Subject: Tracked robot for this season's bin contest

Hello,

I run a school robotics team. We need one tracked competition robot, driven by radio, to push and sweep stacks of plastic bins on an indoor carpeted field. We will build only this one. Sponsors have given us 15,000 dollars for parts and workshop time together.

The rules allow a starting footprint of 914 x 762 mm, either way round, and 59 kg. The field has a 15 degree ramp and a bar 356 mm above the level floor, and the robot must pass both. Other robots will shove it. Each track's driving shaft should be rated for 24 N m, and the tracks should slip before the motors stall. We also want 2 m/s across the field.

Once the match starts, the robot may spread. We want to sweep a path at least 1.25 m wide, spread within 1.5 seconds, and fold back inside the footprint. The outermost point on each side must hold 40 N from a stack of bins.

The organisers' kit is compulsory:
- two 12 V can motors (5,500 rpm, 2.2 N m stalled) and two drill motors (5,500 rpm, 2.0 N m stalled)
- a 12 V, 18 Ah battery, 181 x 76 x 167 mm, 6 kg
- a controller, 134 x 110 x 28 mm
- a rotating lamp, 124 mm across and 147 mm high, which must show above the frame

Compressed air, if you use it, may be stored at up to 8.3 bar and used at up to 4.1 bar.

If the radio drops out, or someone presses the stop button from above, the drive must stop and nothing on the outside may start a stroke. We change batteries between matches, by hand and without tools.

Regards,
The team's mentor

# The design

## What the field asks

I design for 48 kg, which leaves 11 kg under the limit. The weight is 48 x 9.81 = 471 N. If grip equals weight and both tracks share it, each belt slips at 235 N. At the drive pulley's 57.3 mm pitch radius that is 13.5 N m, so a 24 N m rating covers it.

The 15 degree crest matters as much. Two end pulleys 614 mm apart, with a slack belt between them, would let the crest rise 307 x tan 7.5° = 40 mm into the chassis. The lowest parts between the tracks are 21 mm up. Seven rollers a side, 76.2 mm apart, cut that rise to 5 mm.

## Layout choices

| Question | Chosen | Alternative | Why it loses |
|---|---|---|---|
| Footprint | 908 wide, 754 long | 914 long | A skid turn takes L/2B of the grip: 457/1,600 = 29% here, against 617/1,308 = 47% |
| Gearing | 23.6:1 and 12.3:1, shifted | 12.3:1 only | 24 N m would take 2.3 N m from each motor pair, 55% of stall; in low it takes 1.2 N m |
| | | 23.6:1 only | 1.4 m/s unloaded |
| Frame | 6061 tube, 3.2 wall | Steel, same section | The tubes go from 5.4 to 15.6 kg, and the robot to 58 kg |
| Arm drive | One cylinder between both arms | One cylinder per arm | A second cylinder and its mounts cost money; the air used is much the same |

The lamp decides its own place. On top of the 231 mm frame it would reach 378 mm, above the bar. It hangs on a bracket inside the frame and tops out at 333 mm.

## Tracks that change belts from outside

Each track stands between two 6 mm plates, 76 mm apart, tied by ten 10 mm axles. The 50 mm belt has teeth on both faces: the inner ones engage a 36-tooth pulley and the outer ones grip the carpet. The rollers hang about 6 mm lower than the pulleys, so the robot turns on 457 mm of belt.

If one roller a side carries everything on the crest, its axle sees 235 x 76/4 = 4.5 N m, or 46 MPa. 7075 bar, which yields near 500 MPa, takes that easily.

The idler has 10 mm of travel. Its jack screws face the open tail, where a straight key reaches them. With the belt slack and the outer plate and outer flanges off, the belt slides off sideways.

## Two motors on one shaft, two speeds

A can motor and a drill motor share one 50-tooth gear through 17-tooth pinions. An 18:50 stage follows, then either 18:52 or 28:42. The last two gears run free on a hub until three pins on a sliding ring enter one of them.

- **Teeth:** stall gives about 80 N m, so 80/0.0325 = 2.5 kN on the low gear. On the 10 mm face that is about 640 MPa at the pinion's root, hence hardened 42CrMo4, whose yield is at least 750.
- **Output shaft:** 12.7 mm hexagon steel sees about 210 MPa in torsion at stall, against some 430 at yield in shear. The hexagon drives the pulley over its full width.
- **Bearings:** the lay shafts' outboard ends get 12 x 32 x 10 bearings, for an estimated 2.6 kN at stall.
- **Shifting:** a 20 mm cylinder pulls with 108 N. With friction of 0.13 at both pins and hub arms, it frees the ring below 108 x 0.017/(2 x 0.13) = 7 N m. The controller therefore has to cut the motors for about 0.2 s at each shift.
- **Covers:** open ends would let fingers reach the gears, so a 2 mm sheet closes each end. It sits in grooves in the walls, inside the box, as the frame stands under 4 mm behind it. A bead of silicone keeps it from rattling.

## Arms that hold when open

Each arm reaches 371 mm from its pivot and swings 73 degrees, so the pair spans about 1,400 mm. The cylinder joins their short ends, 141 mm behind the pivots, and opens them by retracting 270 mm.

The open position sizes the bore, because the lever there is only 141 cos 73° = 41 mm. Holding 40 N at a tip needs 40 x 371/41 = 360 N. A 38 mm bore pulls 420 N at 4.1 bar; a 32 mm bore would pull about 290 N.

Folded arms rest on rubber pads. A 2.5 mm cord stops each open arm short of dead centre. The piston never bottoms, so air holds both arms on their stops.

Without air, friction keeps the arms where they are. A disc spring presses each arm onto its pivot with about 580 N; with friction of 0.1 that holds 580 x 0.1 x (0.0065 + 0.008) = 0.84 N m. On a 15 degree slope the cylinder's barrel would swing a free arm open with 0.65 x 9.81 x sin 15° x 0.141 = 0.23 N m. An elastic tie to the frame would hold folded arms too, but it could draw open ones inward after a stop.

## Frame and equipment

Nineteen tubes are TIG welded. If one 50.8 mm cross tube carried the whole robot at mid-span between the tracks, it would see 471 x 800/4 = 94 N m, or 17 MPa, which suits welded 6061 with its yield of about 105.

A 4 mm pan closes the bottom behind the gearboxes and is thick enough to tap for the equipment. The battery stands in the middle under a clamp with two wing nuts and a hand plug. The main breaker stands on pillars, its button level with the frame's top.

Battery leads are 13 mm², motor leads 5 mm², and hoses 6 mm. The arm hoses span freely from the cylinder to a point under the middle of its swing, so one length serves every pose. The port at the cylinder's rod end has an elbow throttle: from a straight one its hose would loop up to about 370 mm, above the bar.

## Making one robot

With no second robot to share tooling, everything starts from sheet, bar, tube or catalogue parts.

| Pieces | Material | Process | What it asks of the shape |
|---|---|---|---|
| Track and gearbox plates, stops, clamp | 6061-T6 | Laser; fits and grooves machined afterwards | Flat outlines |
| Frame tubes | 6061-T6 | Sawn, drilled, welded | Square ends |
| Pan, shelves, tray, bracket, gear covers | 5052-H32 | Laser, some bent | Open bends |
| Gears | 42CrMo4 | Turned, hobbed, hardened | One module, 1.25 |
| Shafts, hub, posts | 42CrMo4 | Turned; hub also milled and broached | Ends reachable in a chuck |
| Axles | 7075-T6 | Turned, tapped | One length between plates |
| Rollers | Acetal | Turned | Runs dry on the axle |
| Bushes; forks | Phosphor bronze | Turned; laser | Plain forms |
| Arms | 6063-T6 T-slot | Sawn, drilled | Stock section |
| Panels, hood | Polycarbonate | Routed; hood bent hot | Wide washers under screws |

Motors, bearings, belts, cylinders, valves, compressor and electrical units are bought, except the small selector board.

## Putting it together and getting back in

Weld the frame and fit the pan. Build each gearbox up from its motor plate, slide the end covers into its walls, close it with the inner track plate, and bolt it to the frame. Add rollers, pulleys, belt and outer plate. Equipment and the battery follow, then arms and cords. The motor plate later comes off with both motors on it. Three 17 mm holes in the outer plate let a key reach the low frame bolts.

## Check against the brief

| Target | Verdict |
|---|---|
| 914 x 762 mm | Met: 908 x 754 as built, and the arms fold back inside it; with the idler at the far end of its travel, the length would use up the whole 762 and leave nothing for play, so the belt must be renewed before that |
| 59 kg | Met by estimate: 48 kg, and the brakes come out of the 11 kg in hand; weigh it |
| 356 mm bar | Met by the solid parts, which reach 333; not shown for the hoses. The highest arm hose reaches about 342 with the arms folded; as they open, the cylinder moves 100 forward on its leaning pivots and lifts it by 100 x sin 3.5° = 6, to about 348. Its bend is estimated, so measure it through the whole swing on the built robot; if it comes near the bar, its straight throttle must become an elbow too |
| 15 degree ramp | Met: the gearbox's front corner clears up to about 18 degrees |
| 24 N m a track; slip before stall | Met: 24 rated at 40 A a motor, about 80 at stall, slip at about 13.5. Both tracks at 24 would draw 160 A, more than the 120 A main breaker's rating, but in low gear grip keeps them near 90 A; slipping in high would draw about 170 A, so pushing must be kept to low gear, and the breakers' trip curves have to show how long a slip in high may last |
| 2 m/s | To be tested: 2.7 unloaded in high |
| 1.25 m sweep | Met: about 1.40 m |
| 40 N at each tip | Met with both arms out: 47 N fully open. If one arm is forced shut, the other holds only about 19 N. That stays open: I must ask the team whether 40 N is needed then too, which would take a cylinder per arm |
| Shoves from other robots | Not shown: the force of a collision on the track plates and open arms has to be worked out |
| Spread in 1.5 s | To be tested: 270 mm at 250 mm/s is 1.1 s |
| Safe stop | Not met yet: the arm valve vents both ends and nothing then moves the arms, but without a brake a stopped robot could roll down the ramp; the drive loses power, but how far it runs on is not known and must be tested |
| Battery change by hand | Met: two wing nuts and a plug free it, and it lifts straight up |
| Compulsory kit; lamp above the frame | Met: all fitted; the lamp stands 102 mm above it |
| Air limits | Met: the pressure switch opens at 7.9 bar, with a relief valve at 8.3, and the regulator is set to 4.1 |
| 15,000 dollars | Not costed; stock sections, laser-cut plate and a single arm cylinder serve it, but parts and workshop time must be priced before I order |

Trade-offs I accept, save the missing brake:
- The tanks hold about 2.3 l of free air above working pressure, and one open-and-fold takes about 3 l. The compressor makes up the rest, and repeated sweeps wait for it.
- The pins have 19 degrees of play so that they can drop in, which is 19 mm of track.
- The gearbox relies on grease and shielded bearings, and its motor plate has to come off before the grease can be renewed.
- Vented arms stay where they are, but give way to about 2 N at the tip.
- There is no encoder or holding brake; the speed controllers only short the motors. A stopped robot could roll down the ramp, so each output shaft must run on inward, past the shift cylinder, to a spring-applied brake that a controller output releases, since those outputs go off with the radio too. At the full 59 kg it has to hold more than 59 x 9.81 x sin 15°/2 x 0.0573 = 4.3 N m. The make of brake, its seat on the frame, a bearing for the longer shaft and the switched supply for its coil still have to be worked out.

The model that follows doesn't have the brakes yet. I can't release it for building until they are drawn in.

design.py (build123d, millimetres) builds the pieces and their assembly, and ends with product, the parts list, where each made piece names the folder of its shop programs. Its other words: bodies: what moves as one, the first standing still; joins: how the copies of a body hold; joints: a tree, each at 0 in the pose drawn; stops: copies that meet at the end of a range; loops: pins that close a linkage; couples: gears, screws, belts and cables; followers: pushed along until they touch; rolls: how it runs on the floor; cables: drawn only; order: each copy with the way it comes from, and how far; show: about six seconds of the product at work; along: threaded on before the wire is fixed; slings: cloth or cord fast to two bodies; yearly: how many are made in a year; spec: the ratings, loads, sizes and flows of such a product; drives: what moves each axis; tools: tool points with their payload. Part 1 of 4:

FILE: design.py
"""Tracked competition robot: two belt tracks with two-speed gearboxes, a welded frame, and two arms that one air cylinder swings out."""
import math
from functools import cache

from build123d import *

SIDES = {-1: "near", 1: "far"}
ON_BASE = (Align.CENTER, Align.CENTER, Align.MIN)
CLEAR = {3: 3.4, 4: 4.5, 5: 5.5, 6: 6.6, 8: 9.0}  # clearance holes, by thread
PITCH = {3: 0.5, 4: 0.7, 5: 0.8, 6: 1.0, 8: 1.25, 10: 1.5}
PLATE, SHEET, PAN_T, WASHER_D, WASHER_T, LEAD_IN = 6.0, 3.0, 4.0, 12.0, 1.6, 0.5

# Frame
TUBE, TUBE_WALL, CROSS_HIGH = 25.4, 3.2, 50.8
FRONT_X, REAR_X, FRAME_Y, TOP_Z = 29.0, 658.0, 356.0, 231.0
MID_X, LOW_Z, SHORT_RAIL_Z = 242.3, 46.0, 147.3  # middles of the mid posts, the low tubes and the short rails
FRONT_POST_X, REAR_POST_X = FRONT_X + TUBE / 2, REAR_X - TUBE / 2
RAIL_Y, BAY_Y, RAIL_Z = FRAME_Y - TUBE / 2, FRAME_Y - TUBE, TOP_Z - TUBE / 2
PAN_Z, CROSS_Z = LOW_Z - TUBE / 2, TOP_Z - CROSS_HIGH / 2
UNDER_CROSS = TOP_Z - CROSS_HIGH
LOW_BOLTS_X, POST_BOLT_Z = (301.0, 440.0, 579.0), 134.0
FRAME_BOLTS = [(MID_X, POST_BOLT_Z), (REAR_POST_X, POST_BOLT_Z), *((x, LOW_Z) for x in LOW_BOLTS_X)]
NOTCH_W, NOTCH_Z, TIE_HOLE_X, TIE_HOLE_D, VENT_D = 12.0, 147.0, 73.0, 10.0, 4.0
RAIL_SCREWS_X, RAIL_SCREW_Z = (326.0, 362.0), 214.0  # the beacon's bracket on one rail, the modem on the other
PAN_SCREWS_X, PAN_SCREWS_Y, PAN_HOLE_D = (350.0, 530.0), (-200.0, 200.0), 6.6  # the pan's holes take up the welded frame's scatter
RIVET_NUT_D, RIVET_NUT_HEAD, RIVET_NUT_L, RIVET_NUT_THREAD = 7.0, 9.0, 11.0, 6.0  # countersunk M5, as set
FRAME_WASHER_D, FRAME_WASHER_T = 22.0, 2.0  # it bears on the tube's side walls
PANEL_W, PANEL_H, PANEL_T, PANEL_HOLES, PANEL_EDGE = 200.0, 130.0, 2.0, 160.0, 10.0
FRONT_PANEL_Y, REAR_PANEL_Y = 152.0, -238.0
PANEL_WASHER, HOOD_WASHER = (5.3, 15.0, 1.2), (4.3, 12.0, 1.0)  # ISO 7093: they spread a screw's load on polycarbonate
LANYARD_D, LANYARD_Y, LANYARD_Z, LANYARD_HOLE, LANYARD_MOUTH = 2.5, 275.0, 218.0, 3.2, 6.0  # the cord that ends an arm's swing

# Track plates
PLATE_L, PLATE_Z0, PLATE_Z1, TRACK_GAP = 730.0, 11.0, 143.0, 76.0
NOSE_X, NOSE_Z, TAIL_CUT, PLATE_CORNER = 85.0, 48.0, 27.0, 2.0
INNER_Y = FRAME_Y + PLATE
OUTER_Y, TRACK_Y = INNER_Y + TRACK_GAP, INNER_Y + TRACK_GAP / 2
ACCESS_D, NOSE_HOLE_D, NOSE_HOLES = 17.0, 5.0, [(50.0, 43.0), (50.0, 117.0)]
DRIVE, IDLER = (75.0, 67.0), (689.0, 70.5)
ROLLERS = [(136.2 + 76.2 * k, 18.5) for k in range(7)]
SLEEVES = [(176.5 + 203.2 * k, 137.0) for k in range(3)]
AXLES = ROLLERS + SLEEVES
PILOT_AXLES, PLAIN_AXLES = [ROLLERS[0], ROLLERS[-1]], ROLLERS[1:-1] + SLEEVES
AXLE_D, AXLE_THREAD, AXLE_DRILL = 10.0, 13.0, 17.0
SPIGOT_HOLE, SPIGOT_D, SPIGOT_L, SPIGOT_BORE = 8.0, 7.97, 4.0, 6.2  # the two end axles set the outer plate in line with the inner one
ROLLER_D, ROLLER_RIM_D, ROLLER_HUB_D, ROLLER_BORE, ROLLER_L = 23.0, 29.0, 16.0, 10.2, 75.4
SLEEVE_D, SLEEVE_WALL = 12.7, 1.2

# Belt and pulleys: T10 profile, 50 wide, teeth on both faces
BELT_W, BELT_PITCH, BELT_WEB, BELT_TOOTH, TOOTH_ROOT, TOOTH_TIP = 50.0, 10.0, 2.0, 2.5, 5.3, 3.5
BELT_HALF = BELT_WEB / 2 + BELT_TOOTH
PULLEY_TEETH, PULLEY_W, GROOVE_DEEP, GROOVE_TOP, GROOVE_FLOOR = 36, 52.0, 2.6, 6.4, 4.0
PULLEY_PITCH_R = PULLEY_TEETH * BELT_PITCH / 2 / math.pi
PULLEY_R = PULLEY_PITCH_R - BELT_WEB / 2 - 0.1
PULLEY_WINDOWS, PULLEY_WINDOW_D, PULLEY_WINDOW_R = 6, 24.0, 32.0
FLANGE_D, FLANGE_T, FLANGE_HOLE, FLANGE_SCREW_R, FLANGE_SCREWS = 118.0, 2.0, 84.0, 47.0, 3
FLANGE_THREAD, FLANGE_DRILL = 10.0, 13.0
IDLER_D, IDLER_INSIDE_D, IDLER_HUB_D, IDLER_WEB = 115.0, 97.0, 28.0, 8.0
IDLER_FLANGE_D, IDLER_SCREW_R = 125.0, 53.0  # on both pulleys the tread stands about 2 proud of the flanges
IDLER_WINDOWS, IDLER_WINDOW_D, IDLER_WINDOW_R = 6, 26.0, 32.0
SHAFT_D, IDLER_SHAFT_L, IDLER_PRESS, SLIP = 12.0, 104.0, 0.04, 0.02  # shafts slide into their bearings by hand, f6

# Two-bolt pressed flange bearing SBPFL201, which needs a 49 mm hole in its plate, and the belt's tensioner
UNIT_BOLTS, UNIT_D, UNIT_EAR_D, UNIT_T, UNIT_DOME_D, UNIT_ROOT_D, UNIT_DOME = 63.5, 59.0, 17.5, 4.0, 44.0, 48.0, 7.0
UNIT_RING_D, UNIT_RING_L, UNIT_RING_SHORT, UNIT_SET_IN = 24.7, 22.0, 6.0, 4.5  # the ring's long side, with the set screws, faces the pulley
UNIT_SET_D, UNIT_SET_L = 5, 6.0  # one of each ring's two set screws is drawn
TRAVEL, TRAVEL_BACK, WINDOW_W, WINDOW_H, WINDOW_R = 10.0, 1.5, 62.0, 49.0, 10.0  # slackened, and without the outer flanges, the belt slides off over the rollers' rims
WINDOW_X = IDLER[0] + 2.0
BLOCK_T, BLOCK_W, BLOCK_H, BLOCK_SLOT = 8.0, 38.0, 82.0, 27.0
ANCHOR, ANCHOR_W, ANCHOR_H, ANCHOR_L, ANCHOR_SCREWS_Z = (610.0, 73.0), 16.0, 50.0, 75.6, (66.0, 88.0)
JACKS_APART, JACK_L, JACK_THREAD = 38.0, 100.0, 12.0  # their heads face the open tail, between plate and idler

# Gearbox
BOX_X0, BOX_X1, BOX_Z0, BOX_Z1, BOX_W, WALL_T = 10.0, 226.0, 24.5, 131.0, 70.0, 8.0
BOX_Y, BOX_RIM, BOX_CHIN = FRAME_Y - BOX_W, 3.0, 12.0
MOTOR_Y = BOX_Y - PLATE
WALL_SCREWS_X, WALLS_Z, WALL_THREAD, WALL_DRILL = (66.0, 118.0, 196.0), (BOX_Z0 + WALL_T / 2, BOX_Z1 - WALL_T / 2), 10.0, 13.0
WALL_SCREWS = [(x, z) for z in WALLS_Z for x in WALL_SCREWS_X]
DOWEL_X, DOWEL_D, DOWEL_L, DOWEL_IN, DOWEL_DRILL, DOWEL_FIT = 92.0, 4.0, 12.0, 7.0, 9.0, 0.02  # pressed into the walls; the plates slide on
DOWELS = [(DOWEL_X, z) for z in WALLS_Z]
COVER_T, COVER_IN, COVER_PLAY, COVERS_X = 2.0, 3.0, 0.2, (BOX_X0 + 4, BOX_X1 - 4)  # sheets in the walls' grooves keep fingers off the gears
MODULE, PRESSURE_ANGLE, BACKLASH, FACE, BOSS, BOSS_D = 1.25, 20.0, 0.1, 10.0, 1.0, 18.0
MOTOR_TEETH, WHEEL_TEETH, PINION_TEETH, HIGH_PINION_TEETH, LOW_TEETH, HIGH_TEETH = 17, 50, 18, 28, 52, 42
LOW_RATIO = WHEEL_TEETH / MOTOR_TEETH * WHEEL_TEETH / PINION_TEETH * LOW_TEETH / PINION_TEETH
CAN_ANGLE, DRILL_ANGLE = 30.0, 120.0  # where the motors stand round the input shaft
HEX, HEX_PLAY, BEARING_LIP = 12.7, 0.1, 1.5  # every shaft is 1/2 in hexagon bar
END_BEARING, HEX_BEARING = (SHAFT_D, 28.0, 8.0, 30.5, 17.0), (HEX + 0.04, 28.575, 7.94, 31.1, 18.5)  # bore, outside, width, flange, inner ring
LIGHT_BEARING, HEAVY_BEARING = (SHAFT_D, 24.0, 6.0, 26.5, 15.5), (SHAFT_D, 32.0, 10.0, 34.5, 18.5)  # the lay shafts' ends: 1.3 and 2.6 kN at stall
END_SEAT, HEX_SEAT, LIGHT_SEAT, HEAVY_SEAT = (sizes[1] - 0.02 for sizes in (END_BEARING, HEX_BEARING, LIGHT_BEARING, HEAVY_BEARING))  # N7: more would take up a bearing's play
STACK_Y0, STACK_Y1, END_PLAY = BOX_Y + BEARING_LIP, FRAME_Y - BEARING_LIP, 0.2
HUB = FACE + BOSS
SPACER_D, SHORT_SPACER_D, SPACER_BORE, SPACER_L = 18.0, 21.0, 15.0, HUB - END_PLAY
DOG_Y0, DOG_Y1 = STACK_Y0 + 2 * HUB, STACK_Y1 - 2 * HUB
MIDDLE_SPACER_L, LONG_SPACER_L = DOG_Y1 - DOG_Y0 - 2 * END_PLAY, STACK_Y1 - STACK_Y0 - 2 * (HUB + END_PLAY)
BUSH_D, BUSH_BORE, BUSH_JOURNAL_D, BUSH_L, BUSH_PRESS = 21.0, 18.0, 17.9, HUB - END_PLAY, 0.05  # a bush's bore closes by half its press
DOGS, DOG_R, DOG_D, DOG_L, DOG_SLOTS, DOG_SLOT_W, DOG_SLOT_ARC = 3, 17.0, 6.0, 22.0, 6, 7.0, 16.0  # the pins have 19 degrees of play in which to drop in
SPIDER_CORE_D, SPIDER_ARM_W, SPIDER_FILLET, SPIDER_L, SPIDER_PLAY = 21.0, 8.0, 6.5, 22.0, 0.1  # the dog ring slides on three arms that reach as far out as its pins
RING_D, RING_L, RING_GROOVE_D, RING_GROOVE_W, SHIFT = 54.0, 12.6, 47.0, 5.6, 10.0
RING_Y = (DOG_Y0 + DOG_Y1 + SHIFT) / 2  # low gear engaged
SHIFTER, FORK_RAIL = (44.0, 105.0), (75.0, 111.0)
FORK_T, FORK_INSIDE_D, FORK_D, FORK_EYE_D = 5.0, 47.6, 62.0, 20.0
FORK_REACH = math.dist(DRIVE, SHIFTER)
FORK_ANGLE, FORK_RAIL_ANGLE = (math.degrees(math.atan2(z - DRIVE[1], x - DRIVE[0])) for x, z in (SHIFTER, FORK_RAIL))
FORK_RAIL_Y0, FORK_RAIL_Y1, FORK_RAIL_D, FORK_SEAT_D, FORK_SEAT_L, FORK_RAIL_THREAD, FORK_COLLAR_D, FORK_COLLAR = 283.0, 367.0, 7.93, 10.0, 13.0, 9.5, 16.0, 4.0
RAIL_BUSH_BORE, RAIL_BUSH_D, RAIL_BUSH_FLANGE_D, RAIL_BUSH_FLANGE = 8.0, 12.0, 15.0, 6.0
SHIFTER_BORE, SHIFTER_ROD, SHIFTER_D, SHIFTER_CAP_D, SHIFTER_CAP, SHIFTER_L, SHIFTER_PORTS = 20.0, 8, 21.3, 27.0, 16.0, 108.0, (8.0, 100.0)
SHIFTER_NOSE_D, SHIFTER_NOSE_PITCH, SHIFTER_NOSE, SHIFTER_WF, SHIFTER_AM = 22.0, 1.5, 20.0, 24.0, 20.0  # ISO 6432, 20 bore
SHIFTER_HOLE, SHIFTER_NUT = 22.2, (32.0, 11.0)
OUTER_FACE_Y = OUTER_Y - BEARING_LIP
OUTPUT_HEX_L = OUTER_FACE_Y - STACK_Y0 - END_PLAY
PULLEY_Y = OUTER_FACE_Y - SPACER_L - PULLEY_W / 2
MOTOR_SHAFT_D, MOTOR_KEY_W, MOTOR_KEYWAY_TO, MOTOR_PILOT_D = 8.0, 2.0, 5.1, 19.0  # the can motor's face: 19 pilot, 8 shaft, holes 50.8 apart
MOTOR_PINION_BORE, CLIP_D, CLIP_H, CLIP_GRIP = MOTOR_SHAFT_D + SLIP, 15.0, 1.3, 0.08  # the pinion slides onto its key, between two push-on rings
DOG_HOLE, PILOT_PLAY = DOG_D - 0.03, 0.1
CAN_D, CAN_L, CAN_HOLES, CAN_SHAFT = 63.5, 110.0, 50.8, 35.6
DRILL_D, DRILL_HEAD, DRILL_CAN_D, DRILL_L, DRILL_HOLES, DRILL_SHAFT = 44.0, 32.0, 42.0, 98.0, 32.0, 24.0
PINION_Y = STACK_Y0 + END_PLAY + BOSS


def toward(point, distance, angle):
    return (point[0] + distance * math.cos(math.radians(angle)), point[1] + distance * math.sin(math.radians(angle)))


def centres(teeth, other):
    return MODULE * (teeth + other) / 2


def meshed(teeth, turn, other, angle):
    """How far to turn a gear of `other` teeth that lies at `angle` from a gear which is turned by `turn`."""
    step = 360 / other
    return (angle + 180 - (0.5 - (angle - turn) * teeth / 360) * step + step / 2) % step - step / 2


COUNTER = toward(DRIVE, centres(LOW_TEETH, PINION_TEETH), 0)
INPUT = toward(COUNTER, centres(WHEEL_TEETH, PINION_TEETH), 0)
CAN, DRILL = (toward(INPUT, centres(WHEEL_TEETH, MOTOR_TEETH), a) for a in (CAN_ANGLE, DRILL_ANGLE))
CAN_SCREWS = [toward(CAN, CAN_HOLES / 2, CAN_ANGLE + a) for a in (90, 270)]
DRILL_SCREWS = [toward(DRILL, DRILL_HOLES / 2, DRILL_ANGLE + a) for a in (90, 270)]
COUNTER_TURN = meshed(LOW_TEETH, 0, PINION_TEETH, 0)
HIGH_TURN = meshed(HIGH_PINION_TEETH, COUNTER_TURN, HIGH_TEETH, 180)
INPUT_TURN = meshed(WHEEL_TEETH, COUNTER_TURN, PINION_TEETH, 0)
CAN_TURN, DRILL_TURN = (meshed(WHEEL_TEETH, INPUT_TURN, MOTOR_TEETH, a) for a in (CAN_ANGLE, DRILL_ANGLE))

# Arms; heights are along the leaning pivot, from the top of the rail
PIVOT_X, PIVOT_LEAN, SWING = 510.0, 3.5, 73.0  # short of dead centre, which is at 78.4 when the other arm is folded
ARM, ARM_TIP, ARM_ROOT, CRANK = 25.4, 371.0, 129.0, 141.0
SLOT_MOUTH, SLOT_LIP, SLOT_W, SLOT_SIDE, ARM_CORE, ARM_WEB, ARM_BORE, ARM_CORNER = 6.5, 2.2, 14.3, 1.7, 9.0, 2.2, 5.2, 1.5  # 10-series T-slot
WEDGE_D, WEDGE_H, COLLAR_H = 22.0, 6.0, 17.0
STUD_D, STUD_L, STUD_THREAD, JOURNAL_D, POST_THREAD, POST_DRILL = 8.0, 50.0, 16.0, 11.92, 12.0, 15.0
ARM_BUSH_D, ARM_BUSH_BORE, ARM_BUSH_FLANGE_D, ARM_BUSH_FLANGE = 15.0, 12.0, 20.0, 3.0
PIVOT_SPRING_D, PIVOT_SPRING_BORE, PIVOT_SPRING_T, PIVOT_SPRING_H = 25.0, 12.2, 0.7, 1.0  # squeezed from 1.6 high; its friction keeps a vented arm in place
JOURNAL_L = ARM_BUSH_FLANGE + ARM + PIVOT_SPRING_H
ARM_Z0 = WEDGE_H + COLLAR_H + ARM_BUSH_FLANGE
ARM_Z, ARM_Z1 = ARM_Z0 + ARM / 2, ARM_Z0 + ARM
CAP_D, STUD_PLAY, PIN_HOLE = 18.0, 0.2, 6.1
ROOT_X0, ROOT_BOLTS = 96.0, (104.0, 120.0)
EYE_D, EYE_T, EYE_BORE, EYE_BUSH_D, EYE_PLAY = 18.0, 12.0, 10.0, 16.0, 0.2
STOP_X0, STOP_X1, STOP_Z0, STOP_TOP, STOP_HOLE, STOP_HOLE_D = 409.0, 467.0, 206.0, 270.0, (456.0, 258.0), 6.0
STOP_SCREWS_X, STOP_SCREW_Z, SHIM_T = (429.0, 458.0), 220.0, 4.0
STOP_Y = BAY_Y - SHIM_T - PLATE
PAD_L, PAD_H = STOP_X1 - STOP_X0 - 2 * PLATE_CORNER, 8.0  # as thick as the shim
BARREL_D, BARREL_Y0, BARREL_Y1, BARREL_CAP, NOSE_D, NOSE_L = 44.0, 21.0, 382.0, 46.0, 19.0, 8.0
BORE_D, STROKE, PISTON_L, BORE_END, ROD_D, ROD_EYE_L = 38.0, 279.4, 20.0, 360.0, 11.0, 22.0
PORTS_Y, PORT_D, PORT_PITCH, PORT_DEEP, FITTING_H = (51.0, 367.0), 10.0, 0.94, 7.0, 22.0  # 1/8 in pipe thread
ELBOW_H, ELBOW_L = 12.0, 20.0  # it leads the hose off flat, to pass under the bar
PINS_APART = 2 * RAIL_Y
ARM_STROKE = round(2 * CRANK * math.sin(math.radians(SWING)), 1)
PISTON_Y = BORE_END - (STROKE - ARM_STROKE) / 2  # the piston never bottoms, so the air holds both arms on their pads or their lanyards
UNDER_ROOT, LANYARD_SLACK = ARM_Z0 - SHEET, [(614.0, 302.0, 236.0), (613.0, 277.0, 222.0)]

# Equipment: places are (x, y)
BEACON, BEACON_Z, BEACON_TOP, BEACON_BASE_D, BEACON_BASE, BEACON_HOLES_R = (338.0, -233.0), 186.0, 333.0, 124.0, 20.0, 36.0
DOME_D, SKIRT_H, LENS_WALL, LENS_RIBS = 102.0, 48.0, 2.0, 48
BRACKET_W, BRACKET_TOP, BRACKET_REACH, BEND_R = 100.0, 228.0, 146.0, 4.0
BATTERY, BATTERY_SIZE, BATTERY_POSTS = (350.0, 20.0), (181.0, 76.0, 167.0), 156.0
TRAY_T, TRAY_LIP, TRAY_BEND_R, TRAY_TAB_X, TRAY_TAB_W, TIE_RODS_APART, TIE_ROD_L = 2.0, 25.0, 2.0, 52.0, 56.0, 92.0, 200.0
BATTERY_Z = PAN_Z + TRAY_T
CLAMP_Z, CLAMP_L, CLAMP_W, CLAMP_EAR = BATTERY_Z + BATTERY_SIZE[2], 76.0, 40.0, 20.0
PLUG_X, PLUG_SIZE, PLUG_HOLES_X, PLUG_HOLES = -28.0, (82.0, 37.0, 16.0), -22.0, 19.1  # only the robot's half is screwed down
TIE_RODS = [(BATTERY[0], BATTERY[1] + s * TIE_RODS_APART / 2) for s in SIDES]
PILLAR_D, PILLAR_L, PILLAR_THREAD, PILLAR_DRILL = 10.0, 112.0, 11.0, 14.0
SHELF_Z = PAN_Z + PILLAR_L
GUARD, GUARD_SIZE, GUARD_HOLES = (416.0, -212.0), (136.0, 130.0), (120.0, 114.0)
SHELF, SHELF_SIZE, SHELF_HOLES = (484.0, 244.0), (186.0, 164.0), (166.0, 148.0)
HOOD_W, HOOD_H, HOOD_T, HOOD_BEND_R = 122.0, 46.0, 2.0, 3.0
HOOD_Z = SHELF_Z + SHEET
CONTROLLER_SIZE, CONTROLLER_HOLES, CONTROLLER_Z = (134.0, 110.0, 28.0), 148.0, HOOD_Z + HOOD_H
BOARD_SIZE, BOARD_HOLES, BOARD_HOLE_D, BOARD_T, STANDOFF_D, STANDOFF_L = (80.0, 56.0), (70.0, 46.0), 3.2, 1.6, 4.2, 10.0
BOARD_PLUS, BOARD_MINUS, BOARD_HEADER, BOARD_SWITCH = (-34.0, -8.0), (-34.0, -13.08), (-35.0, 8.65), [(35.0, -4.0), (35.0, -6.54)]  # where leads reach it
BOARD, BOARD_Z = (SHELF[0] + 48.0, SHELF[1]), SHELF_Z + STANDOFF_L  # its switches lie at the hood's open end
MODEM_SIZE, TIE_MOUNT_X, TIE_MOUNT_SIZE = (80.0, 26.0, 40.0), 397.0, (22.0, 6.0, 9.0)
EAR_T = 4.0
SPEED_UNITS, SPEED_HOLES = [(305.0, s * y) for s in SIDES for y in (278.0, 196.0)], 66.0
RELAYS, RELAY_HOLES = [(x, 122.0) for x in (300.0, 385.0, 470.0)], 48.0
MAIN_BREAKER, MAIN_BREAKER_HOLES, BREAKER_PILLAR_D, BREAKER_PILLAR_L = (300.0, -102.0), 62.0, 12.0, 155.0  # its button is level with the frame's top
BREAKER_Z, STUD_Z, BREAKER_STUD_D, BREAKER_STUD_H, BOOT_BORE, BOOT_WALL, BOOT_NECK = PAN_Z + BREAKER_PILLAR_L, 22.0, 11.0, 12.0, 10.45, 2.0, 20.0
BREAKER_PANEL, BREAKER_PANEL_HOLES, BREAKER_WAYS, BREAKER_PITCH = GUARD, 96.0, 5, 16.0
GROUND_BLOCK, GROUND_BLOCK_HOLES, GROUND_PITCH = (415.0, -92.0), 116.0, 10.0
COMPRESSOR, COMPRESSOR_FEET, MOUNT_D, MOUNT_H = (527.0, -255.0), [(x, y) for x in (-32.0, 32.0) for y in (-36.0, 124.0)], 15.0, 10.0
COMPRESSOR_Z, HEAD_W, HEAD_TOP, OUTLET_Z = PAN_Z + MOUNT_H, 52.0, 114.0, 103.0
MANIFOLD_L, MANIFOLD_W, MANIFOLD_PORTS = 66.0, 16.0, (20.0, 46.0)
GAUGE_D, GAUGE_T, GAUGE_STEM = 38.0, 22.0, 12.0  # it shows the stored air's pressure, and is read from above
TANKS, TANK_D, TANK_L, TANK_Z, TANK_CLIPS_APART = [(x, 22.0) for x in (530.0, 595.0)], 50.0, 190.0, 36.0, 110.0
REGULATOR, REGULATOR_HOLES = (474.0, 10.0), 56.0
VALVES_Y, VALVE_SIZE, VALVE_HOLES, VALVE_PORTS = (-130.0, 40.0), (30.0, 96.0, 20.0), 44.0, [(7.0, -8.0), (7.0, 8.0), (-7.0, 0.0)]
BRANCHES_Y, BRANCH_T, BRANCH_PORTS = (-62.0, 120.0, 180.0), 12.0, [(-11.0, y) for y in (-12.0, 0.0, 12.0)]
SPEED_STUDS, RELAY_TABS, MOTOR_TERMINALS, BREAKER_STUDS, PANEL_STUDS, PANEL_FEED, GROUND_WAYS = (56.0, 24.0), (44.0, 16.0), 24.0, 52.0, 84.0, (3.0, 32.0), 10
SOCKETS_APART, COMPRESSOR_END, COMPRESSOR_AXIS_Z = 64.0, 116.0, 42.0
MAIN_WIRE, MOTOR_WIRE, LOAD_WIRE, THIN_WIRE, HOSE_D = 7.5, 4.5, 3.0, 2.0, 6.0  # 13, 5, 1.3 and 0.5 mm2


def grid(centre, apart):
    return [(centre[0] + i * apart[0] / 2, centre[1] + j * apart[1] / 2) for i in SIDES for j in SIDES]


def across(centres_, apart):
    return [(x, y + s * apart / 2) for x, y in centres_ for s in SIDES]


PILLARS, BREAKER_PILLARS = grid(GUARD, GUARD_HOLES) + grid(SHELF, SHELF_HOLES), across([MAIN_BREAKER], MAIN_BREAKER_HOLES)
MOUNTS = [(COMPRESSOR[0] + x, COMPRESSOR[1] + y) for x, y in COMPRESSOR_FEET]
TANK_CLIPS = across(TANKS, TANK_CLIPS_APART)
UNIT_SCREWS = [*across(SPEED_UNITS, SPEED_HOLES), *across(RELAYS, RELAY_HOLES), *across([BREAKER_PANEL], BREAKER_PANEL_HOLES),
               *across([REGULATOR], REGULATOR_HOLES), *((GROUND_BLOCK[0] + s * GROUND_BLOCK_HOLES / 2, GROUND_BLOCK[1]) for s in SIDES), *TANK_CLIPS]
PAN_SCREWS = [(x, s * RAIL_Y) for x in PAN_SCREWS_X for s in SIDES] + [(x, y) for x in (MID_X, REAR_POST_X) for y in PAN_SCREWS_Y]
BEACON_SCREWS = [toward((0, 0), BEACON_HOLES_R, a) for a in (90, 210, 330)]


# ---------------------------------------------------------------- shared features

def drill(holes):
    """Cuts holes into the part being built: (mouth, direction, diameter, depth) each."""
    for mouth, way, d, depth in holes:
        with Locations(Plane(mouth, z_dir=way)):
            Cylinder(d / 2, depth, align=ON_BASE, mode=Mode.SUBTRACT)


def blind_thread(mouth, way, d, thread, depth):
    """Cuts a tapped blind hole, with its tapping drill's depth and point, into the part being built."""
    core = (d - PITCH[d]) / 2
    with BuildSketch(Plane(mouth, x_dir=Plane(mouth, z_dir=way).x_dir, z_dir=Plane(mouth, z_dir=way).y_dir * -1)) as half:
        Polygon((0, 0), (d / 2, 0), (d / 2, thread), (core, thread), (core, depth), (0, depth + 0.6 * core), align=None)
    revolve(half.sketch, Axis(mouth, way), mode=Mode.SUBTRACT)


def turn(profile):
    """Adds the body that a profile of (radius, z) points sweeps about Z to the part being built."""
    with BuildSketch(Plane.XZ) as half:
        Polygon(*profile, align=None)
    revolve(half.sketch, Axis.Z)


def holes(places, d):
    """Takes round holes out of the sketch being drawn."""
    with Locations(*places):
        Circle(d / 2, mode=Mode.SUBTRACT)


def ring_profile(bore, d, length, edge=LEAD_IN, z=0.0):
    r, R, top = bore / 2, d / 2, z + length
    return [(r + edge, z), (R - edge, z), (R, z + edge), (R, top - edge), (R - edge, top), (r + edge, top), (r, top - edge), (r, z + edge)]


# ---------------------------------------------------------------- frame
# Each tube is drawn where it lies in the frame, on the middle plane y = 0.

TUBES = {  # axis, a point on it, from, to, height
    "front_tube": ("Y", (FRONT_POST_X, 0, CROSS_Z), -FRAME_Y, FRAME_Y, CROSS_HIGH),
    "rear_tube": ("Y", (REAR_POST_X, 0, CROSS_Z), -FRAME_Y, FRAME_Y, CROSS_HIGH),
    "low_cross_tube": ("Y", (0, 0, LOW_Z), -BAY_Y, BAY_Y, TUBE),
    "top_rail": ("X", (0, 0, RAIL_Z), FRONT_X + TUBE, REAR_X - TUBE, TUBE),
    "low_rail": ("X", (0, 0, LOW_Z), MID_X + TUBE / 2, REAR_X - TUBE, TUBE),
    "short_rail": ("X", (0, 0, SHORT_RAIL_Z), FRONT_X + TUBE, MID_X - TUBE / 2, TUBE),
    "spine": ("X", (0, 0, LOW_Z), FRONT_X, MID_X - TUBE / 2, TUBE),
    "corner_post": ("Z", (FRONT_POST_X, 0, 0), SHORT_RAIL_Z - TUBE / 2, UNDER_CROSS, TUBE),
    "mid_post": ("Z", (MID_X, 0, 0), PAN_Z, TOP_Z - TUBE, TUBE),
    "rear_post": ("Z", (REAR_POST_X, 0, 0), PAN_Z, UNDER_CROSS, TUBE),
    "centre_post": ("Z", (0, 0, 0), LOW_Z + TUBE / 2, UNDER_CROSS, TUBE),
}
PIVOT_AXIS = (math.sin(math.radians(PIVOT_LEAN)), 0, math.cos(math.radians(PIVOT_LEAN)))
THROUGH_WALL, THROUGH_TUBE = TUBE_WALL + 1, TUBE + 1


def through_side(x, z, d):
    return ((x, -TUBE / 2, z), (0, 1, 0), d, THROUGH_TUBE)


RIVET_NUT_SEAT = (RIVET_NUT_D, RIVET_NUT_HEAD)
PANEL_NUTS = [[((x, y, CROSS_Z), (way, 0, 0)) for _, y in across([(0, middle)], PANEL_HOLES)] for x, middle, way in ((FRONT_X, FRONT_PANEL_Y, 1), (REAR_X, REAR_PANEL_Y, -1))]
SUNK_HOLES = {  # mouth, direction, diameter, countersink
    "front_tube": [(*place, *RIVET_NUT_SEAT) for place in PANEL_NUTS[0]],
    "rear_tube": [*((*place, *RIVET_NUT_SEAT) for place in PANEL_NUTS[1]), *(((REAR_X - TUBE, s * LANYARD_Y, LANYARD_Z), (1, 0, 0), LANYARD_HOLE, LANYARD_MOUTH) for s in SIDES)],
    "low_cross_tube": [((0, y, PAN_Z), (0, 0, 1), *RIVET_NUT_SEAT) for y in PAN_SCREWS_Y],
    "low_rail": [((x, 0, PAN_Z), (0, 0, 1), *RIVET_NUT_SEAT) for x in PAN_SCREWS_X],
}
WALL_TAP = 3
TUBE_HOLES = {  # mouth, direction, diameter, depth; those of the size WALL_TAP are tapped
    "front_tube": [((FRONT_X + TUBE, y, CROSS_Z), (-1, 0, 0), WALL_TAP, THROUGH_WALL) for y in [*(y for _, y in across([(0, y) for y in VALVES_Y], VALVE_HOLES)), *BRANCHES_Y]],
    "top_rail": [*(through_side(x, RAIL_SCREW_Z, CLEAR[4]) for x in RAIL_SCREWS_X), *(through_side(x, STOP_SCREW_Z, CLEAR[6]) for x in STOP_SCREWS_X),
                 ((PIVOT_X + PIVOT_AXIS[0], 0, TOP_Z + PIVOT_AXIS[2]), tuple(-v for v in PIVOT_AXIS), STUD_D + STUD_PLAY, THROUGH_TUBE + 2)],
    "low_rail": [through_side(x, LOW_Z, CLEAR[6]) for x in LOW_BOLTS_X],
    "short_rail": [through_side(TIE_HOLE_X, SHORT_RAIL_Z, TIE_HOLE_D)],
    "mid_post": [through_side(MID_X, POST_BOLT_Z, CLEAR[6])],
    "rear_post": [through_side(REAR_POST_X, POST_BOLT_Z, CLEAR[6])],
    "centre_post": [((0, TUBE / 2, POST_BOLT_Z), (0, -1, 0), VENT_D, THROUGH_WALL)],  # vents the weld
}


def tube(name):
    axis, point, start, end, high = TUBES[name]
    way = {"X": Vector(1, 0, 0), "Y": Vector(0, 1, 0), "Z": Vector(0, 0, 1)}[axis]
    with BuildPart() as part:
        with BuildSketch(Plane(Vector(point) + way * start, x_dir=(0, 1, 0) if axis == "X" else (1, 0, 0), z_dir=way)):
            Rectangle(TUBE, high)
            Rectangle(TUBE - 2 * TUBE_WALL, high - 2 * TUBE_WALL, mode=Mode.SUBTRACT)
        extrude(amount=end - start)
        drill(TUBE_HOLES.get(name, []))
        for mouth, inward, d, sink in SUNK_HOLES.get(name, []):
            with Locations(Plane(mouth, z_dir=-Vector(inward))):
                CounterSinkHole(d / 2, sink / 2, THROUGH_WALL, 90)
    return part.part


def make_front_tube():
    return tube("front_tube")


def make_rear_tube():
    return tube("rear_tube")


def make_low_cross_tube():
    return tube("low_cross_tube")


def make_top_rail():
    return tube("top_rail")


def make_low_rail():
    return tube("low_rail")


def make_short_rail():
    with BuildPart() as part:
        add(tube("short_rail"))
        with BuildSketch(Plane.XZ):  # clears the head of the first top axle's screw
            with Locations((SLEEVES[0][0], NOTCH_Z - TUBE / 2)):
                SlotCenterToCenter(TUBE, NOTCH_W, rotation=90)
        extrude(amount=TUBE, both=True, mode=Mode.SUBTRACT)
    return part.part


def make_spine():
    return tube("spine")


def make_corner_post():
    return tube("corner_post")


def make_mid_post():
    return tube("mid_post")


def make_rear_post():
    return tube("rear_post")


def make_centre_post():
    return tube("centre_post")


def make_belly_pan():
    x0 = MID_X - TUBE / 2
    with BuildPart() as part:
        with BuildSketch():
            with Locations(((x0 + REAR_X) / 2, 0)):
                RectangleRounded(REAR_X - x0, 2 * FRAME_Y - 1, 3)
            holes(PAN_SCREWS, PAN_HOLE_D)
            holes(TIE_RODS, CLEAR[6])
            holes(PILLARS + BREAKER_PILLARS, CLEAR[4])
            holes(UNIT_SCREWS + MOUNTS, 4)
        extrude(amount=PAN_T)
    return part.part


def make_number_panel():
    with BuildPart() as part:
        with BuildSketch():
            with Locations((0, PANEL_EDGE - PANEL_H / 2)):
                RectangleRounded(PANEL_W, PANEL_H, 4)
            holes([(s * PANEL_HOLES / 2, 0) for s in SIDES], CLEAR[5])
        extrude(amount=PANEL_T)
    return part.part


# ---------------------------------------------------------------- tracks
# Plates are drawn flat, their x and y being the robot's x and z.

UNIT_SCREWS_XZ = [(IDLER[0], IDLER[1] + s * UNIT_BOLTS / 2) for s in SIDES]
ANCHOR_SCREWS = [(ANCHOR[0], z) for z in ANCHOR_SCREWS_Z]


def track_plate_sketch():
    """What the inner and the outer plate share."""
    with BuildSketch() as sketch:
        with BuildLine():
            Polyline((NOSE_X, PLATE_Z0), (PLATE_L - TAIL_CUT, PLATE_Z0), (PLATE_L, PLATE_Z0 + TAIL_CUT), (PLATE_L, PLATE_Z1), (0, PLATE_Z1), (0, NOSE_Z))
            TangentArc((NOSE_X, PLATE_Z0), (0, NOSE_Z), tangent=(-1, 0))
        make_face()
        fillet(sketch.vertices().filter_by(lambda v: abs(v.X - NOSE_X) > 1), PLATE_CORNER)
        holes(PLAIN_AXLES, CLEAR[6])
        holes(PILOT_AXLES, SPIGOT_HOLE)
        with Locations((WINDOW_X, IDLER[1])):  # square in front, round behind
            SlotOverall(WINDOW_W, WINDOW_H, mode=Mode.SUBTRACT)
            RectangleRounded(WINDOW_W / 2, WINDOW_H, WINDOW_R, align=(Align.MAX, Align.CENTER), mode=Mode.SUBTRACT)
        with Locations(*((x + TRAVEL / 2 - TRAVEL_BACK, z) for x, z in UNIT_SCREWS_XZ)):
            SlotCenterToCenter(TRAVEL, CLEAR[6], mode=Mode.SUBTRACT)
    return sketch.sketch


def make_outer_plate():
    with BuildPart() as part:
        with BuildSketch():
            add(track_plate_sketch())
            holes([(x, LOW_Z) for x in LOW_BOLTS_X], ACCESS_D)  # a key reaches the frame bolts through these
            holes(NOSE_HOLES, NOSE_HOLE_D)
            holes([DRIVE], END_SEAT)
        extrude(amount=PLATE)
    return part.part


def make_inner_plate():
    with BuildPart() as part:
        with BuildSketch():
            add(track_plate_sketch())
            holes(FRAME_BOLTS + ANCHOR_SCREWS, CLEAR[6])
            holes(WALL_SCREWS, CLEAR[4])
            holes(DOWELS, DOWEL_D + DOWEL_FIT)
            holes([DRIVE], HEX_SEAT)
            holes([COUNTER, INPUT], HEAVY_SEAT)
            holes([FORK_RAIL], RAIL_BUSH_D)
        extrude(amount=PLATE)
    return part.part


def rod_profile(d, length, edge=LEAD_IN):
    return [(0, 0), (d / 2 - edge, 0), (d / 2, edge), (d / 2, length - edge), (d / 2 - edge, length), (0, length)]


def make_track_axle():
    with BuildPart() as part:
        turn(rod_profile(AXLE_D, TRACK_GAP, 0.3))
        blind_thread((0, 0, 0), (0, 0, 1), 6, AXLE_THREAD, AXLE_DRILL)
        blind_thread((0, 0, TRACK_GAP), (0, 0, -1), 6, AXLE_THREAD, AXLE_DRILL)
    return part.part


PILOT_END = TRACK_GAP / 2 + SPIGOT_L
PILOT_HALF = [(AXLE_D / 2, TRACK_GAP / 2), (SPIGOT_D / 2, TRACK_GAP / 2), (SPIGOT_D / 2, PILOT_END - LEAD_IN), (SPIGOT_D / 2 - LEAD_IN, PILOT_END)]


def make_pilot_axle():
    """A track axle with a spigot at each end, for the plates' reamed holes."""
    half = [*PILOT_HALF, (0, PILOT_END)]
    with BuildPart() as part:
        turn(half + [(r, -z) for r, z in reversed(half)])
        for s in SIDES:
            blind_thread((0, 0, s * PILOT_END), (0, 0, -s), 6, SPIGOT_L + AXLE_THREAD, SPIGOT_L + AXLE_DRILL)
        drill([((0, 0, s * PILOT_END), (0, 0, -s), SPIGOT_BORE, SPIGOT_L) for s in SIDES])
    return part.part


ROLLER_RIM = 3.0
ROLLER_HALF = [(ROLLER_D / 2, PULLEY_W / 2), (ROLLER_RIM_D / 2, PULLEY_W / 2), (ROLLER_RIM_D / 2, PULLEY_W / 2 + ROLLER_RIM), (ROLLER_HUB_D / 2, PULLEY_W / 2 + ROLLER_RIM),
               (ROLLER_HUB_D / 2, ROLLER_L / 2 - LEAD_IN), (ROLLER_HUB_D / 2 - LEAD_IN, ROLLER_L / 2)]


def make_road_roller():
    half = [*ROLLER_HALF, (ROLLER_BORE / 2, ROLLER_L / 2)]
    with BuildPart() as part:
        turn(half + [(r, -z) for r, z in reversed(half)])
    return part.part


def make_top_sleeve():
    with BuildPart() as part:
        with BuildSketch():
            Circle(SLEEVE_D / 2)
            Circle(SLEEVE_D / 2 - SLEEVE_WALL, mode=Mode.SUBTRACT)
        extrude(amount=ROLLER_L / 2, both=True)
    return part.part


def pulley_outline():
    """The corners of T10 pulley stock; a groove lies on +x."""
    floor = PULLEY_R - GROOVE_DEEP
    top, low = (math.degrees(math.asin(w / 2 / r)) for w, r in ((GROOVE_TOP, PULLEY_R), (GROOVE_FLOOR, floor)))
    return [toward((0, 0), r, 360 * k / PULLEY_TEETH + a) for k in range(PULLEY_TEETH) for r, a in ((PULLEY_R, -top), (floor, -low), (floor, low), (PULLEY_R, top))]


PULLEY_WINDOW_PLACES = [toward((0, 0), PULLEY_WINDOW_R, 30 + 360 * k / PULLEY_WINDOWS) for k in range(PULLEY_WINDOWS)]
FLANGE_SCREW_PLACES, IDLER_SCREW_PLACES = ([toward((0, 0), r, 360 * k / FLANGE_SCREWS) for k in range(FLANGE_SCREWS)] for r in (FLANGE_SCREW_R, IDLER_SCREW_R))


def flange_threads(places):
    """Taps both faces of the pulley being built."""
    for s in SIDES:
        for x, y in places:
            blind_thread((x, y, s * PULLEY_W / 2), (0, 0, -s), 4, FLANGE_THREAD, FLANGE_DRILL)


def make_drive_pulley():
    """The output shaft's hexagon drives it over its whole width."""
    with BuildPart() as part:
        with BuildSketch():
            Polygon(*pulley_outline(), align=None)
            RegularPolygon((HEX + HEX_PLAY) / 2, 6, major_radius=False, mode=Mode.SUBTRACT)
            holes(PULLEY_WINDOW_PLACES, PULLEY_WINDOW_D)
        extrude(amount=PULLEY_W / 2, both=True)
        flange_threads(FLANGE_SCREW_PLACES)
    return part.part


def flange_ring(d, hole, screws):
    with BuildPart() as part:
        with BuildSketch():
            Circle(d / 2)
            holes([(0, 0)], hole)
            holes(screws, CLEAR[4])
        extrude(amount=FLANGE_T)
    return part.part


def make_pulley_flange():
    return flange_ring(FLANGE_D, FLANGE_HOLE, FLANGE_SCREW_PLACES)


def make_idler_flange():
    return flange_ring(IDLER_FLANGE_D, IDLER_INSIDE_D, IDLER_SCREW_PLACES)


IDLER_WINDOW_PLACES = [toward((0, 0), IDLER_WINDOW_R, 360 * k / IDLER_WINDOWS) for k in range(IDLER_WINDOWS)]


def make_idler_pulley():
    bore, face, rim = SHAFT_D / 2, PULLEY_W / 2, IDLER_D / 2
    half = [(rim, face - LEAD_IN), (rim - LEAD_IN, face), (IDLER_INSIDE_D / 2, face), (IDLER_INSIDE_D / 2, IDLER_WEB / 2),
            (IDLER_HUB_D / 2, IDLER_WEB / 2), (IDLER_HUB_D / 2, face), (bore + LEAD_IN, face), (bore, face - LEAD_IN)]
    with BuildPart() as part:
        turn(half + [(r, -z) for r, z in reversed(half)])
        with Locations(*IDLER_WINDOW_PLACES):
            Hole(IDLER_WINDOW_D / 2)
        flange_threads(IDLER_SCREW_PLACES)
    return part.part


IDLER_SHAFT_HALF = [(SHAFT_D / 2 + IDLER_PRESS / 2, PULLEY_W / 2 - 1), (SHAFT_D / 2 - SLIP / 2, PULLEY_W / 2), (SHAFT_D / 2 - SLIP / 2, IDLER_SHAFT_L / 2 - LEAD_IN), (SHAFT_D / 2 - LEAD_IN, IDLER_SHAFT_L / 2)]
CENTRE_HOLE_D = 4.0
CENTRE_HOLE_DEEP = CENTRE_HOLE_D / 2 / math.tan(math.radians(30))


def make_idler_shaft():
    half = [*IDLER_SHAFT_HALF, (CENTRE_HOLE_D / 2, IDLER_SHAFT_L / 2), (0, IDLER_SHAFT_L / 2 - CENTRE_HOLE_DEEP)]
    with BuildPart() as part:
        turn(half + [(r, -z) for r, z in reversed(half)])
    return part.part


JACK_MOUTHS = [(BLOCK_W / 2, y, BLOCK_T / 2) for _, y in across([(0, 0)], JACKS_APART)]


def make_tension_block():
    """Two jack screws run through it from +x, one each side of the bearing's ring; a key reaches the ring's set screws through the slot."""
    with BuildPart() as part:
        with BuildSketch():
            RectangleRounded(BLOCK_W, BLOCK_H, 4)
            SlotCenterPoint((BLOCK_W / 2, 0), (0, 0), BLOCK_SLOT, mode=Mode.SUBTRACT)
            holes([(0, s * UNIT_BOLTS / 2) for s in SIDES], 6)
        extrude(amount=BLOCK_T)
        drill([(mouth, (-1, 0, 0), 4, BLOCK_W) for mouth in JACK_MOUTHS])
        drill([((-x, y, z), (1, 0, 0), CLEAR[4], BLOCK_W - JACK_THREAD) for x, y, z in JACK_MOUTHS])
    return part.part


ANCHOR_THREADS = [(0, z - ANCHOR[1], 0) for z in ANCHOR_SCREWS_Z]


def make_jack_anchor():
    """A bar across the inside of the belt, on which the jack screws' tips bear; it stands on the inner plate."""
    with BuildPart() as part:
        with BuildSketch():
            Rectangle(ANCHOR_W, ANCHOR_H)
        extrude(amount=ANCHOR_L)
        for mouth in ANCHOR_THREADS:
            blind_thread(mouth, (0, 0, 1), 6, AXLE_THREAD, AXLE_DRILL)
    return part.part


# ---------------------------------------------------------------- gearbox
# A cover closes each end, and its teeth, dogs and rail carry open-gear grease. The motor plate slides off its dowels and the shafts, with both motors on it.

def make_motor_plate():
    with BuildPart() as part:
        with BuildSketch() as sketch:
            low, top = BOX_Z0 - BOX_RIM, BOX_Z1 + BOX_RIM
            Polygon((BOX_X0, BOX_Z0), (BOX_X0 + BOX_CHIN, low), (BOX_X1, low), (BOX_X1, top), (BOX_X0, top), align=None)  # the chin clears a ramp
            fillet(sketch.vertices(), PLATE_CORNER)
            holes([DRIVE], END_SEAT)
            holes([COUNTER, INPUT], LIGHT_SEAT)
            holes([FORK_RAIL], RAIL_BUSH_D)
            holes(DOWELS, DOWEL_D + DOWEL_FIT)
            holes([CAN, DRILL], MOTOR_PILOT_D + PILOT_PLAY)
            holes(CAN_SCREWS, CLEAR[5])
            holes(DRILL_SCREWS + WALL_SCREWS, CLEAR[4])
            holes([SHIFTER], SHIFTER_HOLE)
        extrude(amount=PLATE)
    return part.part


def make_gearbox_wall():
    with BuildPart() as part:
        with BuildSketch():
            with Locations(((BOX_X0 + BOX_X1) / 2, 0)):
                Rectangle(BOX_X1 - BOX_X0, BOX_W)
        extrude(amount=WALL_T / 2, both=True)
        for s in SIDES:
            for x in WALL_SCREWS_X:
                blind_thread((x, s * BOX_W / 2, 0), (0, -s, 0), 4, WALL_THREAD, WALL_DRILL)
        drill([((DOWEL_X, s * BOX_W / 2, 0), (0, -s, 0), DOWEL_D - DOWEL_FIT, DOWEL_DRILL) for s in SIDES])
        with Locations(*((x, 0, WALL_T / 2) for x in COVERS_X)):  # grooves for the covers
            Box(COVER_T + COVER_PLAY, BOX_W, 2 * COVER_IN, mode=Mode.SUBTRACT)
    return part.part


def make_gear_cover():
    """It stands on y = 0, in the lower wall's groove."""
    with BuildPart() as part:
        with BuildSketch():
            Rectangle(BOX_W - 2 * COVER_PLAY, BOX_Z1 - BOX_Z0 - 2 * (WALL_T - COVER_IN) - 2 * COVER_PLAY, align=(Align.CENTER, Align.MIN))
        extrude(amount=COVER_T / 2, both=True)
    return part.part


@cache
def gear_sketch(teeth):
    """Involute teeth, one of them on +x."""
    pitch_r = MODULE * teeth / 2
    base, root, tip = pitch_r * math.cos(math.radians(PRESSURE_ANGLE)), pitch_r - 1.25 * MODULE, pitch_r + MODULE
    involute = lambda r: math.tan(a := math.acos(min(base / r, 1))) - a
    half = lambda r: math.degrees((math.pi * MODULE / 2 - BACKLASH) / (2 * pitch_r) + involute(pitch_r) - involute(r))
    start = max(base, root)
    flank = [start + (tip - start) * f for f in (0, 0.1, 0.3, 0.6, 1)]
    edges, step = [], 360 / teeth
    for k in range(teeth):
        at = lambda r, s, tooth=k: toward((0, 0), r, tooth * step + s * half(r))
        for s in SIDES:
            edges += [Edge.make_three_point_arc(*(at(r, s) for r in part)) for part in (flank[:3], flank[2:])]
            if root < base:
                edges.append(Edge.make_line(at(root, s), at(base, s)))
        edges.append(Edge.make_three_point_arc(at(tip, -1), at(tip, 0), at(tip, 1)))
        edges.append(Edge.make_three_point_arc(at(root, 1), at(root, 0, k + 0.5), at(root, -1, k + 1)))
    face = Face(Wire(edges))
    return face if face.normal_at().Z > 0 else -face


def hex_gear(teeth):
    """A gear that a hexagonal shaft drives; its boss keeps the teeth off its neighbour."""
    with BuildPart() as part:
        extrude(gear_sketch(teeth), amount=FACE, dir=(0, 0, 1))
        Cylinder(BOSS_D / 2, HUB, align=ON_BASE)
        with BuildSketch():
            RegularPolygon((HEX + HEX_PLAY) / 2, 6, major_radius=False)
        extrude(amount=HUB, mode=Mode.SUBTRACT)
    return part.part


def make_reduction_gear():
    return hex_gear(WHEEL_TEETH)


def make_pinion():
    return hex_gear(PINION_TEETH)


def make_high_pinion():
    return hex_gear(HIGH_PINION_TEETH)


def make_motor_pinion():
    with BuildPart() as part:
        with BuildSketch():
            add(gear_sketch(MOTOR_TEETH))
            holes([(0, 0)], MOTOR_PINION_BORE)
            Rectangle(MOTOR_KEYWAY_TO, MOTOR_KEY_W, align=(Align.MIN, Align.CENTER), mode=Mode.SUBTRACT)
        extrude(amount=FACE)
    return part.part


DOG_ANGLES, SLOT_ANGLES = ([360 * k / count for k in range(count)] for count in (DOGS, DOG_SLOTS))


def free_gear(teeth):
    """A gear that runs free on the dog hub until the dog pins enter its slots."""
    with BuildPart() as part:
        with BuildSketch():
            add(gear_sketch(teeth))
            holes([(0, 0)], BUSH_D)
            for a in SLOT_ANGLES:
                with BuildLine(mode=Mode.PRIVATE) as path:
                    CenterArc((0, 0), DOG_R, a - DOG_SLOT_ARC / 2, DOG_SLOT_ARC)
                SlotArc(path.edges()[0], DOG_SLOT_W, mode=Mode.SUBTRACT)
        extrude(amount=FACE)
    return part.part


def make_low_gear():
    return free_gear(LOW_TEETH)


def make_high_gear():
    return free_gear(HIGH_TEETH)


def ring(bore, d, length, edge=0.3):
    with BuildPart() as part:
        turn(ring_profile(bore, d, length, edge))
    return part.part


def make_gear_bush():
    return ring(BUSH_BORE, BUSH_D + BUSH_PRESS, BUSH_L)


def hex_spacer(d):
    """Its hexagonal bore leaves a face that bears on a bearing's inner ring."""
    with BuildPart() as part:
        turn(rod_profile(d, SPACER_L, 0.3))
        hexagon(HEX + HEX_PLAY, 0, SPACER_L, Mode.SUBTRACT)
    return part.part


def make_short_spacer():
    return hex_spacer(SHORT_SPACER_D)


def make_lay_spacer():
    return hex_spacer(SPACER_D)


def make_middle_spacer():
    return ring(SPACER_BORE, SPACER_D, MIDDLE_SPACER_L)


def make_long_spacer():
    return ring(SPACER_BORE, SPACER_D, LONG_SPACER_L)


JOURNAL_R = (SHAFT_D - SLIP) / 2
LAY_SHAFT = (STACK_Y1 - STACK_Y0 - END_PLAY, LIGHT_BEARING[2], HEAVY_BEARING[2])  # lengths of the hexagon, the inboard and the outboard journal
OUTPUT_SHAFT = (OUTPUT_HEX_L, END_BEARING[2], END_BEARING[2])

def hex_shaft(length, inboard, outboard):
    """Its hexagon starts at z = 0, and its ends stop it between the bearings."""
    with BuildPart() as part:
        turn([(r, z - inboard) for r, z in rod_profile(2 * JOURNAL_R, inboard + length + outboard)])
        hexagon(HEX, 0, length)
    return part.part


def make_lay_shaft():
    """The input shaft and the countershaft."""
    return hex_shaft(*LAY_SHAFT)


def make_output_shaft():
    end = OUTPUT_HEX_L + END_BEARING[2]
    with BuildPart() as part:
        add(hex_shaft(*OUTPUT_SHAFT))
        with Locations((0, 0, end - CENTRE_HOLE_DEEP)):
            Cone(0, CENTRE_HOLE_D / 2, CENTRE_HOLE_DEEP, align=ON_BASE, mode=Mode.SUBTRACT)
    return part.part


def spider_sketch(play=0.0):
    """A round core with an arm between each two dog pins."""
    with BuildSketch() as sketch:
        Circle((SPIDER_CORE_D + play) / 2)
        with PolarLocations(DOG_R / 2, DOGS, 180 / DOGS):
            SlotCenterToCenter(DOG_R, SPIDER_ARM_W + play)
        fillet(sketch.vertices().filter_by(lambda v: abs(math.hypot(v.X, v.Y) - (SPIDER_CORE_D + play) / 2) < 0.01), SPIDER_FILLET - play / 2)
    return sketch.sketch


DOG_HUB_END, DOG_HUB_FACE = (DOG_Y1 - DOG_Y0) / 2 + HUB, (DOG_Y1 - DOG_Y0) / 2
DOG_HUB_HALF = [(SPIDER_CORE_D / 2, SPIDER_L / 2), (SPIDER_CORE_D / 2, DOG_HUB_FACE), (BUSH_JOURNAL_D / 2, DOG_HUB_FACE), (BUSH_JOURNAL_D / 2, DOG_HUB_END - LEAD_IN), (BUSH_JOURNAL_D / 2 - LEAD_IN, DOG_HUB_END)]


def make_dog_hub():
    """It sits on the output shaft's hexagon, with a journal for a free gear at each end."""
    half = [*DOG_HUB_HALF, (0, DOG_HUB_END)]
    with BuildPart() as part:
        turn(half + [(r, -z) for r, z in reversed(half)])
        extrude(spider_sketch(), amount=SPIDER_L / 2, both=True)
        hexagon(HEX + HEX_PLAY, -DOG_HUB_END, DOG_HUB_END, Mode.SUBTRACT)
    return part.part


DOG_PLACES = [toward((0, 0), DOG_R, a) for a in DOG_ANGLES]


def make_dog_ring():
    half = [(RING_GROOVE_D / 2, RING_GROOVE_W / 2), (RING_D / 2, RING_GROOVE_W / 2), (RING_D / 2, RING_L / 2 - LEAD_IN), (RING_D / 2 - LEAD_IN, RING_L / 2), (0, RING_L / 2)]
    with BuildPart() as part:
        turn(half + [(r, -z) for r, z in reversed(half)])
        extrude(spider_sketch(SPIDER_PLAY), amount=RING_L, both=True, mode=Mode.SUBTRACT)
        with Locations(*DOG_PLACES):
            Hole(DOG_HOLE / 2)
    return part.part


FORK_SEAT = toward((0, 0), math.dist(DRIVE, FORK_RAIL), FORK_RAIL_ANGLE - FORK_ANGLE)


def make_shift_fork():
    """Its jaw's middle is the origin; the eye for the piston rod lies on +x, and the seat for the rail beside it."""
    with BuildPart() as part:
        with BuildSketch() as sketch:
            Polygon((0, 0), FORK_SEAT, (FORK_REACH, 0), align=None)
            offset(amount=FORK_EYE_D / 2)
            Circle(FORK_D / 2)
            fillet(sketch.vertices().filter_by(lambda v: v.X > 1 and abs(math.hypot(v.X, v.Y) - FORK_D / 2) < 0.01), 6)
            with Locations((-FORK_D / 2, 0)):
                SlotCenterToCenter(FORK_D, FORK_INSIDE_D, mode=Mode.SUBTRACT)
            with Locations((-FORK_D / 2 - 6, 0)):
                Rectangle(FORK_D, FORK_D + 2, mode=Mode.SUBTRACT)
            holes([(FORK_REACH, 0)], CLEAR[SHIFTER_ROD])
            holes([FORK_SEAT], FORK_SEAT_D + SLIP)
        extrude(amount=FORK_T / 2, both=True)
    return part.part


FORK_COLLAR_Y = RING_Y + FORK_T / 2
FORK_RAIL_Z0, FORK_RAIL_Z1 = FORK_RAIL_Y0 - FORK_COLLAR_Y, FORK_RAIL_Y1 - FORK_COLLAR_Y
FORK_RAIL_INBOARD = [(FORK_RAIL_D / 2 - LEAD_IN, FORK_RAIL_Z0), (FORK_RAIL_D / 2, FORK_RAIL_Z0 + LEAD_IN), (FORK_RAIL_D / 2, -FORK_SEAT_L), (FORK_SEAT_D / 2, 1 - FORK_SEAT_L), (FORK_SEAT_D / 2, 0), (FORK_COLLAR_D / 2, 0)]
FORK_RAIL_OUTBOARD = [(FORK_COLLAR_D / 2, FORK_COLLAR), (FORK_RAIL_D / 2, FORK_COLLAR), (FORK_RAIL_D / 2, FORK_RAIL_Z1 - LEAD_IN), (FORK_RAIL_D / 2 - LEAD_IN, FORK_RAIL_Z1)]


def make_fork_rail():
    """It slides in both plates and takes the fork's moment off the piston rod; a nut clamps the fork to its collar, at z = 0."""
    with BuildPart() as part:
        turn([(0, FORK_RAIL_Z0), *FORK_RAIL_INBOARD, *FORK_RAIL_OUTBOARD, (0, FORK_RAIL_Z1)])
    return part.part
